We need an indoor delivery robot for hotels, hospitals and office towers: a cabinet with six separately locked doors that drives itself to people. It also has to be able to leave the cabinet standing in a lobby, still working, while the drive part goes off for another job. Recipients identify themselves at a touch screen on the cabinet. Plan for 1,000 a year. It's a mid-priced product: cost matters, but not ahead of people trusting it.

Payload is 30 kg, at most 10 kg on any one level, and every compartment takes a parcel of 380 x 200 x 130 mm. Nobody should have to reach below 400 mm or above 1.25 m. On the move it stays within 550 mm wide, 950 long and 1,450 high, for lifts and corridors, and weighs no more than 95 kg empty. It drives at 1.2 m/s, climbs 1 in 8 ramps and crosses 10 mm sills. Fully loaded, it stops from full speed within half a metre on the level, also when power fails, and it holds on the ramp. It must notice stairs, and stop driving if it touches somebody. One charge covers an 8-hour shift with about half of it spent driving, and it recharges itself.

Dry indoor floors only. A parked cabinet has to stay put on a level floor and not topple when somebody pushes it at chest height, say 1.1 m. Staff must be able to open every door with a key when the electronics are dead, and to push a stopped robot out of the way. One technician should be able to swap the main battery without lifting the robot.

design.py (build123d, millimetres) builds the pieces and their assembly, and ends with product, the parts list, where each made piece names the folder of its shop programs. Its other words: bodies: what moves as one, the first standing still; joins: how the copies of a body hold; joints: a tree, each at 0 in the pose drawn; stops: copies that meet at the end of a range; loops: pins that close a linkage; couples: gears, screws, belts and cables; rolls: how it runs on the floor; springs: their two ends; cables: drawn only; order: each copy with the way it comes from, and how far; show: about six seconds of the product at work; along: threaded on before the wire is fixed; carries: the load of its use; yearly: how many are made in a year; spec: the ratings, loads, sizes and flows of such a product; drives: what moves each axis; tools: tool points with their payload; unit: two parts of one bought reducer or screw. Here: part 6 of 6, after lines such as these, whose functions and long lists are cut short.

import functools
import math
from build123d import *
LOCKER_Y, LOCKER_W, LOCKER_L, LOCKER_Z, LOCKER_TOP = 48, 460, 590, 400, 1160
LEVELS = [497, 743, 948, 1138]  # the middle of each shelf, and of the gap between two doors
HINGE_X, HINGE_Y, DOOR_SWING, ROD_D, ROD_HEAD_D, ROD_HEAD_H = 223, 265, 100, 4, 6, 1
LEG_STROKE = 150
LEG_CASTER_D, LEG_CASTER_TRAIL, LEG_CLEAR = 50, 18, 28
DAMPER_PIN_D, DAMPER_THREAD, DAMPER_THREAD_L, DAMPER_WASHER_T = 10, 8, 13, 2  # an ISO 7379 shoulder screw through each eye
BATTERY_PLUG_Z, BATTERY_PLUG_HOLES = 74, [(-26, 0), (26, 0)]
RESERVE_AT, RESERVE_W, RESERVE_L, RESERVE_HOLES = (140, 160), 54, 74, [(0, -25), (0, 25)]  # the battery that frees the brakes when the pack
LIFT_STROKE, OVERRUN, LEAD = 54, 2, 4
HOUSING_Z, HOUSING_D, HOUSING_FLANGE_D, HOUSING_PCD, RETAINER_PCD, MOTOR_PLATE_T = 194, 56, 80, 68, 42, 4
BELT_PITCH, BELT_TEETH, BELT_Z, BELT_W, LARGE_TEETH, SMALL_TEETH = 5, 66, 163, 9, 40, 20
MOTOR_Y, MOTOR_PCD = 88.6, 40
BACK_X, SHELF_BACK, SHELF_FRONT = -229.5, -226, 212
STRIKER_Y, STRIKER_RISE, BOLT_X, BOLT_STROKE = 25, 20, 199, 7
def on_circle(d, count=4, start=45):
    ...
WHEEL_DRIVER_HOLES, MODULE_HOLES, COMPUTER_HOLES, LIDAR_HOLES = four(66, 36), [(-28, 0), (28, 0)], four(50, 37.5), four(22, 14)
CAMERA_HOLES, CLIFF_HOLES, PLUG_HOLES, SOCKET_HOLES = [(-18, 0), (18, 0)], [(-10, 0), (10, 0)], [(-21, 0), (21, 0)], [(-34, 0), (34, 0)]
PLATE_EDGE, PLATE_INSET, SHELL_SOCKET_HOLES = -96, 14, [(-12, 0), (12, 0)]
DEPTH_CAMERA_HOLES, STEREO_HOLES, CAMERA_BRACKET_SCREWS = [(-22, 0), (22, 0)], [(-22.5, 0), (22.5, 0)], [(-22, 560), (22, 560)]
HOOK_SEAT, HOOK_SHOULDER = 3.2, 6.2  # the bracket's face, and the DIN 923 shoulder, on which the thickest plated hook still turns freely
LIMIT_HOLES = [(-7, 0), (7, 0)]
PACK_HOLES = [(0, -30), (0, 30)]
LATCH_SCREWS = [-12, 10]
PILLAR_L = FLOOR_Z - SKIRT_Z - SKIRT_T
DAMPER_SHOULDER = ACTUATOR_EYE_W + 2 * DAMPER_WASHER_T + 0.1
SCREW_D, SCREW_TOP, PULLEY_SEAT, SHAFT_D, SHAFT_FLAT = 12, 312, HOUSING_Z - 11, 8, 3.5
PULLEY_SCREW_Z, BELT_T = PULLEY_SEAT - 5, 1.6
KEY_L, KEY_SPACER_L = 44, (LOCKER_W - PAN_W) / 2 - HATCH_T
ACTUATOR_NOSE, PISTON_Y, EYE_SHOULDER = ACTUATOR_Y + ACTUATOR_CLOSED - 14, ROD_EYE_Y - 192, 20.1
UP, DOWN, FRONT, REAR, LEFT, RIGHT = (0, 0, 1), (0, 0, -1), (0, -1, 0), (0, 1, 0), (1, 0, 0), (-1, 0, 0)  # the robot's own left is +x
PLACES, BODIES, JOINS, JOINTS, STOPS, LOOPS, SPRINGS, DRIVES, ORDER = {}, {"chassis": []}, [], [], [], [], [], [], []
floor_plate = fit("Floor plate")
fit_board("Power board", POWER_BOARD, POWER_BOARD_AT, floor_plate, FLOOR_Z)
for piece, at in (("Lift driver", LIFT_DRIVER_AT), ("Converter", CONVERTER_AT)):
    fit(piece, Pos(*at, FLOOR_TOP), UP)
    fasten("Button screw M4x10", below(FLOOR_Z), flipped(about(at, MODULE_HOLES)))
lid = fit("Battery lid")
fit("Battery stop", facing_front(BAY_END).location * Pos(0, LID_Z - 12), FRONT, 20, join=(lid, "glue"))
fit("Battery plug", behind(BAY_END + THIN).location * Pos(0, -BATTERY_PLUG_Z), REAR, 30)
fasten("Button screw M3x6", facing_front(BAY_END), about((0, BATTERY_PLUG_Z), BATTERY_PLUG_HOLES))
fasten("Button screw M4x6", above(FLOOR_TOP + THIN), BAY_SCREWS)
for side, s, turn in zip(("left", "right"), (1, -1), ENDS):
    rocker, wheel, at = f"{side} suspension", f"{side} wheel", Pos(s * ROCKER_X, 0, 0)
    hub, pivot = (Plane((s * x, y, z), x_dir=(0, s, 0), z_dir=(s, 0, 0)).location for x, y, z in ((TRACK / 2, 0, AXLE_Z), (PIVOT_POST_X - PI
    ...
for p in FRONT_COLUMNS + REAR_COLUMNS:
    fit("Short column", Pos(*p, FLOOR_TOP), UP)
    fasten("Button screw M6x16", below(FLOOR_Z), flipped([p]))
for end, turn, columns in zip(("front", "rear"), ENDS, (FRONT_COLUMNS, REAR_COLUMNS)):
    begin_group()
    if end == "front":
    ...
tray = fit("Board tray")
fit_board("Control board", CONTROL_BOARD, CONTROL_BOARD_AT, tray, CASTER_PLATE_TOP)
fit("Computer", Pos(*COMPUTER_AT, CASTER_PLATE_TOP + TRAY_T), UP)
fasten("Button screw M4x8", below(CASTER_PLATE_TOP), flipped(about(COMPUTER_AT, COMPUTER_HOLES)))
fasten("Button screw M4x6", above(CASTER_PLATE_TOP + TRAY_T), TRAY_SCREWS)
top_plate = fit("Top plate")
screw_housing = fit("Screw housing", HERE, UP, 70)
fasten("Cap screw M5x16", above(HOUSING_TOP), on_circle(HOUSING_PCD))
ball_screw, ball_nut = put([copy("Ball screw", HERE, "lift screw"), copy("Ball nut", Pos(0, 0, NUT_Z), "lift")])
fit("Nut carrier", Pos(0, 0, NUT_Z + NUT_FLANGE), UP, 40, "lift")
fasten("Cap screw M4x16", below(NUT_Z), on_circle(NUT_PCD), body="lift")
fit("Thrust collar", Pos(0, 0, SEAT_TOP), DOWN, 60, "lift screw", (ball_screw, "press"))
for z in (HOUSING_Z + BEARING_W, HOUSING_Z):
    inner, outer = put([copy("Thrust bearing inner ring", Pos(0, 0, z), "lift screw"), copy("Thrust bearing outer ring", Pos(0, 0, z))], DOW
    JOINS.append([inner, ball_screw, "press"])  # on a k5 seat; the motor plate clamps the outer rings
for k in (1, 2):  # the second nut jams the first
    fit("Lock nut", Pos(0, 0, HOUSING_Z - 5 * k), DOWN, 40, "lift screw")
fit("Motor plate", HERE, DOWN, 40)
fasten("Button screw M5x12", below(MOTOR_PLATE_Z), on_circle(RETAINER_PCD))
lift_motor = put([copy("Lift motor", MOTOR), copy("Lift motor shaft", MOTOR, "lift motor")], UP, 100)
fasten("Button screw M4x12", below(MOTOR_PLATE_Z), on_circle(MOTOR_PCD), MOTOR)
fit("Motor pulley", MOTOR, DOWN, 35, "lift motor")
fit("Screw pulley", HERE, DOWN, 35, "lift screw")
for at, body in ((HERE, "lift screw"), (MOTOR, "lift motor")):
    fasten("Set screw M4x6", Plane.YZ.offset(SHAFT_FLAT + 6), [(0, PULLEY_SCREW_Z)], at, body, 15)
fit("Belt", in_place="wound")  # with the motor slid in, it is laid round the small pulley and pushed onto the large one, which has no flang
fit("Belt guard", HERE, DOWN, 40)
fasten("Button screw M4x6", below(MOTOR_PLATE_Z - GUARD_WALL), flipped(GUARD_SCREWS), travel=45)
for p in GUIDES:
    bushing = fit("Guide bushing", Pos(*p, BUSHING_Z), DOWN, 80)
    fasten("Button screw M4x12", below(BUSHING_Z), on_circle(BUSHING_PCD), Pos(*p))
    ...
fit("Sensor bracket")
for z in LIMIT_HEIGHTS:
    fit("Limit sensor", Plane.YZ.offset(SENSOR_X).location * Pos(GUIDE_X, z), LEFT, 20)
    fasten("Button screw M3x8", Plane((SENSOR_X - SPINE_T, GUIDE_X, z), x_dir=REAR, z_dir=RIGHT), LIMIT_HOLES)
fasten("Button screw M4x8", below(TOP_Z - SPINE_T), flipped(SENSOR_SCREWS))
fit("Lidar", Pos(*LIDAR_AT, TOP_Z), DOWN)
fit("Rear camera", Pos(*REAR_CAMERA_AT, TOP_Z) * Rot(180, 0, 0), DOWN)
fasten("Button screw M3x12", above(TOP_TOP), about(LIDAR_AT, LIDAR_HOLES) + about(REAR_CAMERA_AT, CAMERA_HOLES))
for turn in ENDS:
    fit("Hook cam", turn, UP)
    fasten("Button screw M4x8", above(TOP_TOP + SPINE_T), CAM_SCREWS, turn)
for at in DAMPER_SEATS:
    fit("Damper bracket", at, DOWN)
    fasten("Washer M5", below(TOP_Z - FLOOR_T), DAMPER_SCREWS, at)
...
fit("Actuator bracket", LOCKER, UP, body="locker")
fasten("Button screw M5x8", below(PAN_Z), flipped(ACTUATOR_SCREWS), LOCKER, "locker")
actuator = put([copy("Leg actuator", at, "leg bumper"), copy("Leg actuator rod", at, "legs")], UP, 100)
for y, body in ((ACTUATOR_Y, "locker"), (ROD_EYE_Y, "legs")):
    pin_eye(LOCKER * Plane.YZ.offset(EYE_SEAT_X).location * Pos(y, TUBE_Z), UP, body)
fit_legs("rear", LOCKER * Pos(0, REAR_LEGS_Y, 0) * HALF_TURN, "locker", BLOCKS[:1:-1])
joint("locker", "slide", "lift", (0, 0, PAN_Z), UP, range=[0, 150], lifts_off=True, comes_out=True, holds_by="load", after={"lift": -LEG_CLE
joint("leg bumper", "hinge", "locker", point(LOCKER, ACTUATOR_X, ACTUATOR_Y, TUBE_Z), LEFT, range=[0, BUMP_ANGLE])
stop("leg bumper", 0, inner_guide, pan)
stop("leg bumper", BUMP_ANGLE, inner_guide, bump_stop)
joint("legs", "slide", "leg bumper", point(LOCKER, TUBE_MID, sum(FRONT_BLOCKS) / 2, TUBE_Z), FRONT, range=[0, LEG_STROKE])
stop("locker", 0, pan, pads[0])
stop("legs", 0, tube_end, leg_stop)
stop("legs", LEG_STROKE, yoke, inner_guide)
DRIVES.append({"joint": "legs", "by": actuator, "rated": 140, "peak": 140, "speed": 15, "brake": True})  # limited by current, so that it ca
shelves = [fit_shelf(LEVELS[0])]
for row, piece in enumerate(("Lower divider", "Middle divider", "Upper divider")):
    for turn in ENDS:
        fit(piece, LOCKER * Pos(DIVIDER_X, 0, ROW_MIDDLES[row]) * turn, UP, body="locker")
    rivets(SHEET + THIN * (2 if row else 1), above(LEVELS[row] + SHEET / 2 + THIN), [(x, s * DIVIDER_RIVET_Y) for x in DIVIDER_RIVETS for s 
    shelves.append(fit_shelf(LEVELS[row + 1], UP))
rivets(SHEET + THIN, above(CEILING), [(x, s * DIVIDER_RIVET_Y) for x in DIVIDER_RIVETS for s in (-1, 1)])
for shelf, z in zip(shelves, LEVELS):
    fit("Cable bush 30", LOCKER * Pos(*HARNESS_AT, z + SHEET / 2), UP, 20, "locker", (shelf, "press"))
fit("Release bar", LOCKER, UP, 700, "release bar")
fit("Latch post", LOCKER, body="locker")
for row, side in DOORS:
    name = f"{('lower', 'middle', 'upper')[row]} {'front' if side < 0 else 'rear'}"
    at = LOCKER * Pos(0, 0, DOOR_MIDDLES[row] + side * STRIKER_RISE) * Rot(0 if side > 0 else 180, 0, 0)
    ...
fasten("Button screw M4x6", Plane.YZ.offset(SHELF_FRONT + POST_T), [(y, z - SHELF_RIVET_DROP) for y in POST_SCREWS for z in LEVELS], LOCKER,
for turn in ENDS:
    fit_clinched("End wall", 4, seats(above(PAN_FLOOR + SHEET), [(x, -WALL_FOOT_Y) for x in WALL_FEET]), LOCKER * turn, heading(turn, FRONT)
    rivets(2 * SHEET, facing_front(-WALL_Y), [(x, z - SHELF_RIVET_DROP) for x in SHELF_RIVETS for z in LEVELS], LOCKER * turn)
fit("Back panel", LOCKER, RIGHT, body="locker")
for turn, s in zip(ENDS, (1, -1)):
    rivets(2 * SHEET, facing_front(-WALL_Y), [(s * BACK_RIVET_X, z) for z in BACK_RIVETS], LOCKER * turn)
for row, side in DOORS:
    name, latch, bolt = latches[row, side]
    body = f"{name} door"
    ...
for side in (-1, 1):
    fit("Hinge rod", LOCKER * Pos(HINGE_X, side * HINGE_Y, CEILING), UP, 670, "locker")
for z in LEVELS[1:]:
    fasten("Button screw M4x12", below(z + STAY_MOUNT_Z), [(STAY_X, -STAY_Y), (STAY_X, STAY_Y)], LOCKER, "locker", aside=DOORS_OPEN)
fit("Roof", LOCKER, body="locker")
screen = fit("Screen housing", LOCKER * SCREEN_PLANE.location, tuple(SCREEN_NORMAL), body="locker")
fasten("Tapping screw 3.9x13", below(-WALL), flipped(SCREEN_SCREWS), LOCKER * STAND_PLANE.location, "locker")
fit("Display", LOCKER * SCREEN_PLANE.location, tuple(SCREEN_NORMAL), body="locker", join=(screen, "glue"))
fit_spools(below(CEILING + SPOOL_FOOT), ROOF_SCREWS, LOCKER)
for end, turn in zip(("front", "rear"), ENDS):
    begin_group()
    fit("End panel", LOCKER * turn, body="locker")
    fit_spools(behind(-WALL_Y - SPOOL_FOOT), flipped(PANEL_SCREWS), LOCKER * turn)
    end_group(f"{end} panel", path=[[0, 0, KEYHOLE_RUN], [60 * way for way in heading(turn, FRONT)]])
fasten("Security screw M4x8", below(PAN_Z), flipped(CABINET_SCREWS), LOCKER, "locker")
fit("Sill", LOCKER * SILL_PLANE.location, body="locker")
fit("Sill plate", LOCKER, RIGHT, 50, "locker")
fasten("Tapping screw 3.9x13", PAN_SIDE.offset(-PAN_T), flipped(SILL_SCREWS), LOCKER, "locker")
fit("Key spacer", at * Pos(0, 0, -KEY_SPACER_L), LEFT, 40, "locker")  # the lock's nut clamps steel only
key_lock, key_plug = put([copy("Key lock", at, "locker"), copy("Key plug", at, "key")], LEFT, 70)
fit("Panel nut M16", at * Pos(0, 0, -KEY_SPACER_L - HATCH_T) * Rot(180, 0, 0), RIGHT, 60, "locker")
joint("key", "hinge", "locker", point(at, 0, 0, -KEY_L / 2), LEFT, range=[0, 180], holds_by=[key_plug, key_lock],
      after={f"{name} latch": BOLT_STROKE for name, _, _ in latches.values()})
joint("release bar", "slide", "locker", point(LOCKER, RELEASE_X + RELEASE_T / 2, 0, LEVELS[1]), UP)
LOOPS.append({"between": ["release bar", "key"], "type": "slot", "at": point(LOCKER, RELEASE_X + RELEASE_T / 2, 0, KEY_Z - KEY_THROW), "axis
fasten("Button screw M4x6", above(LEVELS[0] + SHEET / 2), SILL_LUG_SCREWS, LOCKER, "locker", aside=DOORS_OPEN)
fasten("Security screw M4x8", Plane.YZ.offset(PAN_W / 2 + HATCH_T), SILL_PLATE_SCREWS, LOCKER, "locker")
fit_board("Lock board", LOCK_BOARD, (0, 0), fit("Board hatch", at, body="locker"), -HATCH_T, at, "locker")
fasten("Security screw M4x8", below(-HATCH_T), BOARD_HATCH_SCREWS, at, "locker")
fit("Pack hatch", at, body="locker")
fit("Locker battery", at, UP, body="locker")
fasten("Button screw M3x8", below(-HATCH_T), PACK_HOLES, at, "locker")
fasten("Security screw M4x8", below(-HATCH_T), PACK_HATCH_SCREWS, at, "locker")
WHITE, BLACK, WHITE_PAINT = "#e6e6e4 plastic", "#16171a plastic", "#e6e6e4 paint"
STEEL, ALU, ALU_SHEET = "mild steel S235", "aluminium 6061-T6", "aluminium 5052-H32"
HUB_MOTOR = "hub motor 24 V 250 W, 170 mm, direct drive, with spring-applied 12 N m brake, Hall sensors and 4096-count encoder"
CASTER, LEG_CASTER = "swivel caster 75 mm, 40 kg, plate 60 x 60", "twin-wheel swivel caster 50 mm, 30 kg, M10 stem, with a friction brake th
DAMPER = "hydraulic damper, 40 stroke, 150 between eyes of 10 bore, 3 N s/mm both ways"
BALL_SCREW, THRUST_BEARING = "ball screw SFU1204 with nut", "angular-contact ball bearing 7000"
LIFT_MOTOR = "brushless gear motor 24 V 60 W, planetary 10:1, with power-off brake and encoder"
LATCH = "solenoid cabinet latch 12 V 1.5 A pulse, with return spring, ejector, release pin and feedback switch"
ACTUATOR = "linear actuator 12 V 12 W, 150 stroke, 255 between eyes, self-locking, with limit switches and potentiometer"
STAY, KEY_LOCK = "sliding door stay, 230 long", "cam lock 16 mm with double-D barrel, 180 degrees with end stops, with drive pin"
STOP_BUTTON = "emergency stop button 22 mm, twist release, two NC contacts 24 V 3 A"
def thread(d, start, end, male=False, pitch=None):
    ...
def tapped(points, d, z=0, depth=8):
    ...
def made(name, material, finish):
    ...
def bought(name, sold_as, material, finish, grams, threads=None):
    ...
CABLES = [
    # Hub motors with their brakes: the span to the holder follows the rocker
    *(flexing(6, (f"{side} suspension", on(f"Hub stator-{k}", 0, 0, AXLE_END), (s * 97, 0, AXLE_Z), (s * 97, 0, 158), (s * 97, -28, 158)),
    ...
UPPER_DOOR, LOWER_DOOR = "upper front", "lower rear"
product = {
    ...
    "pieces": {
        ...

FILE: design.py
        **made("Leg bow", STEEL, WHITE_PAINT),
        **made("Tube plug", STEEL, WHITE_PAINT),
        **made("Leg guide", "acetal (POM)", BLACK),
        **made("Leg yoke", STEEL, "zinc steel"),
        **made("Leg stop", STEEL, "zinc steel"),
        **made("Actuator bracket", STEEL, "zinc steel"),
        **made("Guide spring", "spring steel", "steel"),
        **made("Bottom shelf", ALU_SHEET, "aluminium"),
        **made("Shelf", ALU_SHEET, "aluminium"),
        **made("Stay bracket", ALU_SHEET, "aluminium"),
        **made("Ceiling", ALU_SHEET, "aluminium"),
        **made("Release bar", STEEL, "zinc steel"),
        **made("Lower divider", ALU_SHEET, "aluminium"),
        **made("Middle divider", ALU_SHEET, "aluminium"),
        **made("Upper divider", ALU_SHEET, "aluminium"),
        **made("Latch post", STEEL, "zinc steel"),
        **made("End wall", ALU_SHEET, "aluminium"),
        **made("Back panel", ALU_SHEET, WHITE_PAINT),
        **made("Lower door", "ABS", WHITE),
        **made("Lower liner", STEEL, "zinc steel"),
        **made("Middle door", "ABS", WHITE),
        **made("Middle liner", STEEL, "zinc steel"),
        **made("Upper front door", "ABS", WHITE),
        **made("Upper liner", STEEL, "zinc steel"),
        **made("Upper rear door", "ABS", WHITE),
        **made("Hinge rod", "stainless steel 304", "stainless steel"),
        **made("End panel", "ABS", WHITE),
        **made("Roof", "ABS", WHITE),
        **made("Screen housing", "ABS", WHITE),
        **made("Sill", "ABS", "#85888e plastic"),
        **made("Sill plate", STEEL, "#26282b paint"),
        **made("Board hatch", ALU_SHEET, "#26282b paint"),
        **made("Pack hatch", ALU_SHEET, "#26282b paint"),
        **made("Lock board", "FR4", "green plastic"),
        **bought("Wheel driver", "dual hub-motor servo driver 24 V 2 x 15 A (30 A peak), CAN, with two brake outputs that follow a supply of their own", "aluminium", "black paint", 430, tapped(WHEEL_DRIVER_HOLES, 4)),
        **bought("Lift driver", "brushless motor driver 24 V 8 A with brake output, CAN", "aluminium", "black paint", 150, tapped(MODULE_HOLES, 4)),
        **bought("Converter", "DC-DC converter 24 V to 12 V 10 A", "aluminium", "aluminium", 220, tapped(MODULE_HOLES, 4)),
        **bought("Tall cable holder", "self-adhesive stand-off cable clamp for 6 mm cable, 50 high", "PA6", WHITE, 3),
        **bought("Cliff sensor", "time-of-flight cliff sensor 5 V 0.2 W, 4 degree beam, angled 60 degrees", "plastic", BLACK, 10, tapped(CLIFF_HOLES, 3)),
        **bought("Hub stator", HUB_MOTOR, "steel", "steel", 1600),
        **bought("Hub rotor", HUB_MOTOR, "aluminium", "black paint", 1150),
        **bought("Hub brake", HUB_MOTOR, "steel", "steel", 700),
        **bought("Hub brake disc", HUB_MOTOR, "steel", "steel", 180),
        **bought("Tyre", HUB_MOTOR, "polyurethane", "#55585c plastic", 380),
        **bought("Hub bearing inner ring", HUB_MOTOR, "steel", "steel", 12),
        **bought("Hub bearing outer ring", HUB_MOTOR, "steel", "steel", 27),
        **bought("Pivot bush", "PTFE-lined flanged bush 16 x 18 x 12", "bronze", "bronze", 6),
        **bought("Droop buffer", "rubber buffer 20 x 13 with M6 x 10 stud", "steel and rubber", "black rubber", 12, [thread(6, (0, 0, 0), (0, 0, -10), male=True)]),
        **bought("Bump buffer", "rubber buffer 16 x 25 with M6 x 10 stud", "steel and rubber", "black rubber", 11, [thread(6, (0, 0, 0), (0, 0, -10), male=True)]),
        **bought("Damper", DAMPER, "steel", "black paint", 120),
        **bought("Damper rod", DAMPER, "steel", "steel", 50),
        **bought("Thin washer M10", "nylon washer 10.5 x 20 x 1.5", "PA6", WHITE, 0.4),
        **bought("Skirt pillar", "hexagon pillar M5 x 18, male and female, 8 across flats", "steel", "zinc steel", 7,
                 [thread(5, (0, 0, 0), (0, 0, -7), male=True), thread(5, (0, 0, PILLAR_L), (0, 0, PILLAR_L - 11))]),
        **bought("Thick washer M6", "washer DIN 7349 M6, 6.4 x 17 x 3", "steel", "zinc steel", 4.6),
        **bought("Bump switch", "V3 microswitch 30 V 0.1 A, gold changeover contact, with 8.2 k end resistor", "plastic", BLACK, 7),
        **bought("Key spacer", "spacer sleeve 16.2 x 19 x 24", "steel", "chrome", 15),
        **bought("Security screw M4x8", "tamper-resistant button screw M4 x 8, pin hexalobular", "steel", "blackened steel", 1.2, [thread(4, (0, 0, 0), (0, 0, -8), male=True)]),
        **bought("Caster mount", CASTER, "steel", "blackened steel", 110),
        **bought("Caster fork", CASTER, "steel", "blackened steel", 120),
        **bought("Caster wheel", CASTER, "polyurethane", BLACK, 110),
        **bought("Battery stop", "self-adhesive rubber strip 150 x 10 x 2", "rubber", "black rubber", 4),
        **bought("Battery pad", "self-adhesive foam pad 130 x 24 x 22", "foam", "black rubber", 8),
        **bought("Safety edge", "self-adhesive pressure-sensitive safety strip 188 x 14, with 8.2 k end resistor", "rubber", "black rubber", 12),
        **bought("Cable lug", "ring terminal M3 for 1.5 mm2", "copper", "nickel", 1),
        **bought("Shell plug", "floating blind-mate drawer connector, 4 poles 10 A and 20 signal pins: plug half", "plastic", BLACK, 14),
        **bought("Shell socket", "blind-mate drawer connector, 4 poles 10 A and 20 signal pins: socket half", "plastic", BLACK, 24, tapped(SHELL_SOCKET_HOLES, 3)),
        **bought("Battery plug", "floating blind-mate battery connector, 2 poles 40 A and 4 signal pins", "plastic", BLACK, 30, tapped(BATTERY_PLUG_HOLES, 3)),
        **bought("Computer", "quad-core computer 12 V 15 W with fan, IMU, Wi-Fi, 4G and Bluetooth", "aluminium", "dark grey paint", 560, tapped(COMPUTER_HOLES, 4)),
        **bought("Ball screw", BALL_SCREW, "steel", "steel", 110, [thread(10, (0, 0, PULLEY_SEAT), (0, 0, HOUSING_Z + 1), male=True, pitch=1)]),
        **bought("Thrust collar", "hardened spacer collar 10 x 14 x 4 for a ball screw's fixed end", "steel", "steel", 2),
        **bought("Ball nut", BALL_SCREW, "steel", "steel", 120),
        **bought("Thrust bearing inner ring", THRUST_BEARING, "steel", "steel", 6),
        **bought("Thrust bearing outer ring", THRUST_BEARING, "steel", "steel", 13),
        **bought("Lift motor", LIFT_MOTOR, "steel", "black paint", 1050, tapped(on_circle(MOTOR_PCD), 4, HOUSING_Z, 10)),
        **bought("Lift motor shaft", LIFT_MOTOR, "steel", "steel", 40),
        **bought("Screw pulley", "timing pulley HTD 5M, 40 teeth, bore 8, without flanges", "aluminium", "aluminium", 88, [thread(4, (12, 0, PULLEY_SCREW_Z), (4, 0, PULLEY_SCREW_Z))]),
        **bought("Motor pulley", "timing pulley HTD 5M, 20 teeth, bore 8", "aluminium", "aluminium", 30, [thread(4, (10, 0, PULLEY_SCREW_Z), (4, 0, PULLEY_SCREW_Z))]),
        **bought("Belt", f"timing belt HTD {BELT_TEETH * BELT_PITCH}-5M-{BELT_W}", "rubber", "black rubber", 12),
        **bought("Guide bushing", "flanged plain linear bushing 16 x 28 x 70, two PTFE-lined bushes in an aluminium housing", "aluminium", "aluminium", 95),
        **bought("Stop ring", "polyurethane buffer ring 15 x 28 x 3, 90 Shore A", "polyurethane rubber", "#c8902c plastic", 3),
        **bought("Limit sensor", "inductive proximity sensor 12 V 0.1 W, 4 mm", "plastic", "#e0b020 plastic", 8, tapped(LIMIT_HOLES, 3)),
        **bought("Lidar", "360 degree time-of-flight lidar 40 m, 5 V 2 W", "plastic", BLACK, 150, tapped(LIDAR_HOLES, 3, 0, -8)),
        **bought("Rear camera", "docking camera, USB 5 V 1 W", "plastic", BLACK, 45, tapped(CAMERA_HOLES, 3)),
        **bought("Cable bush 24", "cable grommet for a 24 mm hole", "rubber", "black rubber", 2),
        **bought("Cable bush 18", "cable grommet for a 18 mm hole", "rubber", "black rubber", 2),
        **bought("Sonar", "ultrasonic ranging sensor 5 V 0.1 W, RS485", "plastic", BLACK, 14),
        **bought("Stop button body", STOP_BUTTON, "plastic", "#d8d8d4 plastic", 35, [thread(22, (0, 0, 0), (0, 0, -16), male=True, pitch=1.5)]),
        **bought("Stop button head", STOP_BUTTON, "plastic", "#b8281e plastic", 8),
        **bought("Stop button nut", "panel nut M22 x 1.5", "brass", "nickel", 8, [thread(22, (0, 0, 0), (0, 0, 4), pitch=1.5)]),
        **bought("Main switch", "rocker switch 19 x 13, 30 V 6 A", "plastic", BLACK, 5),
        **bought("Charging socket", "16 mm locking charging socket, 2 poles, 10 A", "brass", "nickel", 14, [thread(16, (0, 0, 0), (0, 0, -14), male=True, pitch=1)]),
        **bought("Panel nut M16", "panel nut M16 x 1", "brass", "nickel", 3, [thread(16, (0, 0, 0), (0, 0, 3), pitch=1)]),
        **bought("Service socket", "snap-in USB service socket 19 x 13", "plastic", BLACK, 5),
        **bought("Network socket", "M16 panel socket for Ethernet", "brass", "nickel", 14, [thread(16, (0, 0, 0), (0, 0, -14), male=True, pitch=1)]),
        **bought("Amber lamp", "self-adhesive amber LED strip 12 V 0.5 W, 70 long", "plastic", "#ffb040 plastic", 3),
        **bought("Corner sensor", "time-of-flight ranging sensor 5 V 0.2 W", "plastic", BLACK, 7),
        **bought("End light strip", "side-emitting LED strip 12 V 1.5 W, 300 long", "plastic", "#9cc8ff plastic", 18),
        **bought("Side light strip", "side-emitting LED strip 12 V 2.5 W, 500 long", "plastic", "#9cc8ff plastic", 30),
        **bought("Push button", "panel push button 16 mm, momentary, 30 V 3 A", "aluminium", "#303236 paint", 12, [thread(16, (0, 0, 0), (0, 0, -14), male=True, pitch=1)]),
        **bought("Cable holder", "self-adhesive stand-off cable clamp for 6 mm cable, 25 high", "PA6", WHITE, 2),
        **bought("Depth camera", "depth camera 72 x 50 degrees, USB 5 V 2 W", "aluminium", "black paint", 30, tapped(DEPTH_CAMERA_HOLES, 3)),
        **bought("Stereo camera", "stereo and wide colour camera, USB 5 V 2 W", "aluminium", "black paint", 70, tapped(STEREO_HOLES, 3)),
        **bought("Line sensor", "infrared line ranging sensor 5 V 0.5 W", "plastic", BLACK, 18),
        **bought("Speaker", "loudspeaker 50 mm 4 ohm 3 W", "steel", "#9a9ca0 paint", 40),
        **bought("Deck plug", "floating spring-pin connector, 8 poles 5 A, with seating contact: pin half", "plastic", BLACK, 45, tapped(PLUG_HOLES, 3)),
        **bought("Shoulder screw 8x6", "shoulder screw DIN 923 M6 x 6", "steel", "zinc steel", 7, [thread(6, (0, 0, -HOOK_SHOULDER), (0, 0, -HOOK_SHOULDER - 9), male=True)]),
        **bought("Shoulder screw 8x20", "shoulder screw DIN 923 M6 x 20", "steel", "zinc steel", 13, [thread(6, (0, 0, -EYE_SHOULDER), (0, 0, -EYE_SHOULDER - 9), male=True)]),
        **bought("Shoulder screw 10x16", "shoulder screw ISO 7379 10 x 16, M8, class 12.9", "steel", "blackened steel", 24,
                 [thread(DAMPER_THREAD, (0, 0, -DAMPER_SHOULDER), (0, 0, -DAMPER_SHOULDER - DAMPER_THREAD_L), male=True)]),
        **bought("Eye spacer", "nylon spacer 8.2 x 14 x 8", "PA6", WHITE, 1),
        **bought("Deck pad", "rubber buffer 40 x 20 with M8 x 20 stud", "steel and rubber", "black rubber", 50, [thread(8, (0, 0, 0), (0, 0, -20), male=True)]),
        **bought("Battery", "LiFePO4 battery pack 25.6 V 24 Ah with BMS protection, thermistor and handle", "plastic", "#2456b8 plastic", 5600),
        **bought("Reserve battery", "24 V 2 A uninterruptible supply with 25.6 V 0.6 Ah LiFePO4 cells, charger, BMS protection and thermistor", "plastic", "#2456b8 plastic", 260, tapped(RESERVE_HOLES, 3)),
        **bought("Locker battery", "12 V 3 A uninterruptible supply with 12.8 V 3 Ah LiFePO4 cells, charger, BMS protection and thermistor", "plastic", "#2456b8 plastic", 420, tapped(PACK_HOLES, 3)),
        **bought("Locker socket", "spring-pin connector, 8 poles 5 A: pad half", "plastic", BLACK, 25, tapped(SOCKET_HOLES, 3)),
        **bought("Leg caster stem", LEG_CASTER, "steel", "zinc steel", 30, [thread(10, (0, 0, 0), (0, 0, 15), male=True)]),
        **bought("Leg caster body", LEG_CASTER, "zinc", "chrome", 60),
        **bought("Leg caster wheels", LEG_CASTER, "polyurethane", "#77767c plastic", 50),
        **bought("Leg actuator", ACTUATOR, "aluminium", "aluminium", 460),
        **bought("Leg actuator rod", ACTUATOR, "aluminium", "aluminium", 90),
        **bought("Cable bush 30", "cable grommet for a 30 mm hole", "rubber", "black rubber", 2),
        **bought("Latch", LATCH, "steel", "zinc steel", 70, [thread(3, (SHELF_FRONT, y, 0), (SHELF_FRONT - 7, y, 0)) for y in LATCH_SCREWS]),
        **bought("Latch bolt", LATCH, "steel", "steel", 13),
        **bought("Door bush", "nylon flanged bush 4 x 5.5 x 5", "PA6", WHITE, 0.1),
        **bought("Stay foot", STAY, "steel", "zinc steel", 13),
        **bought("Stay arm", STAY, "steel", "zinc steel", 27),
        **bought("Stay mount", STAY, "steel", "zinc steel", 3),
        **bought("Spool", "keyhole button 12 mm for 1.5 mm sheet", "PA6", WHITE, 0.4),
        **bought("Key lock", KEY_LOCK, "brass", "chrome", 45, [thread(16, (0, 0, 0), (0, 0, -KEY_L), male=True, pitch=1)]),
        **bought("Key plug", KEY_LOCK, "brass", "chrome", 34),
        **bought("Display", "10.1 inch 1280 x 800 touch display with quad-core computer and wake key, 12 V 8 W", "glass", "#10141e plastic", 620),
        "Button screw M10x20": {"bought": "ISO7380 M10x20"},
        "Button screw M3x10": {"bought": "ISO7380 M3x10"},
        "Button screw M3x12": {"bought": "ISO7380 M3x12"},
        "Button screw M3x14": {"bought": "ISO7380 M3x14"},
        "Button screw M3x6": {"bought": "ISO7380 M3x6"},
        "Button screw M3x8": {"bought": "ISO7380 M3x8"},
        "Button screw M4x10": {"bought": "ISO7380 M4x10"},
        "Button screw M4x12": {"bought": "ISO7380 M4x12"},
        "Button screw M4x16": {"bought": "ISO7380 M4x16"},
        "Button screw M4x6": {"bought": "ISO7380 M4x6"},
        "Button screw M4x8": {"bought": "ISO7380 M4x8"},
        "Button screw M5x10": {"bought": "ISO7380 M5x10"},
        "Button screw M5x12": {"bought": "ISO7380 M5x12"},
        "Button screw M5x16": {"bought": "ISO7380 M5x16"},
        "Button screw M5x20": {"bought": "ISO7380 M5x20"},
        "Button screw M5x8": {"bought": "ISO7380 M5x8"},
        "Button screw M6x10": {"bought": "ISO7380 M6x10"},
        "Button screw M6x12": {"bought": "ISO7380 M6x12"},
        "Button screw M6x16": {"bought": "ISO7380 M6x16"},
        "Button screw M6x35": {"bought": "ISO7380 M6x35"},
        "Button screw M6x45": {"bought": "ISO7380 M6x45"},
        "Button screw M6x60": {"bought": "ISO7380 M6x60"},
        "Bolt M6x80": {"bought": "ISO4017 M6x80"},
        "Button screw M8x20": {"bought": "ISO7380 M8x20"},
        "Cap screw M4x16": {"bought": "ISO4762 M4x16"},
        "Cap screw M5x16": {"bought": "ISO4762 M5x16"},
        "Clinch nut M3": {"bought": "CLINCH M3"},
        "Clinch nut M4": {"bought": "CLINCH M4"},
        "Clinch nut M6": {"bought": "CLINCH M6"},
        "Dowel 4x12": {"bought": "ISO2338 4x12"},
        "Dowel 8x20": {"bought": "ISO2338 8x20"},
        "Lock nut": {"bought": "ISO4035 M10x1"},
        "Lock nut M4": {"bought": "ISO10511 M4"},
        "Lock nut M6": {"bought": "ISO7040 M6"},
        "Nut M3": {"bought": "ISO4032 M3"},
        "Nut M8": {"bought": "ISO4032 M8"},
        "Nylon washer M10": {"bought": "NYLON M10"},
        "Rivet 4x2.5": {"bought": "RIVET 4x2.5"},
        "Rivet 4x3": {"bought": "RIVET 4x3"},
        "Rivet 4x3.5": {"bought": "RIVET 4x3.5"},
        "Set screw M4x6": {"bought": "ISO4026 M4x6"},
        "Standoff M3x10": {"bought": "STANDOFF M3x10"},
        "Stud M3x15": {"bought": "STUD M3x15"},
        "Tapping screw 2.9x19": {"bought": "TAPPING 2.9x19"},
        "Tapping screw 2.9x9.5": {"bought": "TAPPING 2.9x9.5"},
        "Tapping screw 3.9x13": {"bought": "TAPPING 3.9x13"},
        "Tapping screw 3.9x16": {"bought": "TAPPING 3.9x16"},
        "Washer M3": {"bought": "ISO7089 M3"},
        "Washer M5": {"bought": "ISO7089 M5"},
    },

    "bodies": BODIES,
    "joins": JOINS,
    "joints": JOINTS,
    "stops": STOPS,
    "loops": LOOPS,
    "springs": SPRINGS,
    "couples": [
        {"follows": "lift screw", "drive": "lift", "ratio": -360 / LEAD, "between": [ball_screw, ball_nut], "unit": True},
        {"follows": "lift motor", "drive": "lift screw", "between": ["Motor pulley-1", "Screw pulley-1"], "belt": "Belt-1"},
    ],
    "rolls": {"along": FRONT, "wheels": [["left wheel", "Tyre-1"], ["right wheel", "Tyre-2"],
                                         *[[name, BODIES[name][0]] for name in (f"{end} {side} caster" for end in ("front", "rear") for side in ("left", "right"))]]},
    "drives": DRIVES,
    "tools": [{"on": shelves[0], "at": [0, LOCKER_Y, LEVELS[1]], "payload_kg": 30}],
    "carries": [{"on": [shelf], "newtons": 100} for shelf in shelves[:3]],
    "cables": CABLES,
    "order": ORDER,
    "show": [
        {"move": {"roll": 500}, "seconds": 1.5},
        {"move": {f"{UPPER_DOOR} latch": BOLT_STROKE, f"{LOWER_DOOR} latch": BOLT_STROKE}, "light": True, "seconds": 0.2},
        {"move": {f"{UPPER_DOOR} door": DOOR_SWING - 5, f"{LOWER_DOOR} door": DOOR_SWING - 5}, "seconds": 1},
        {"move": {f"{UPPER_DOOR} door": 0, f"{LOWER_DOOR} door": 0}, "seconds": 0.8},
        {"move": {f"{UPPER_DOOR} latch": 0, f"{LOWER_DOOR} latch": 0}, "seconds": 0.2},
        {"move": {"legs": LEG_STROKE}, "seconds": 1},
        {"move": {"lift": -LEG_CLEAR}, "seconds": 0.8},
        {"move": {"lift": -LIFT_STROKE, "locker": LIFT_STROKE - LEG_CLEAR}, "seconds": 0.6},
    ],
    "spec": {"grams": 75000, "volts": 25.6, "watts": 65, "run_hours": 8, "size": [None, None, 1315]},  # the mass is an estimate: carrier 45 kg, locker 30 kg; watts: the mean draw in service
}
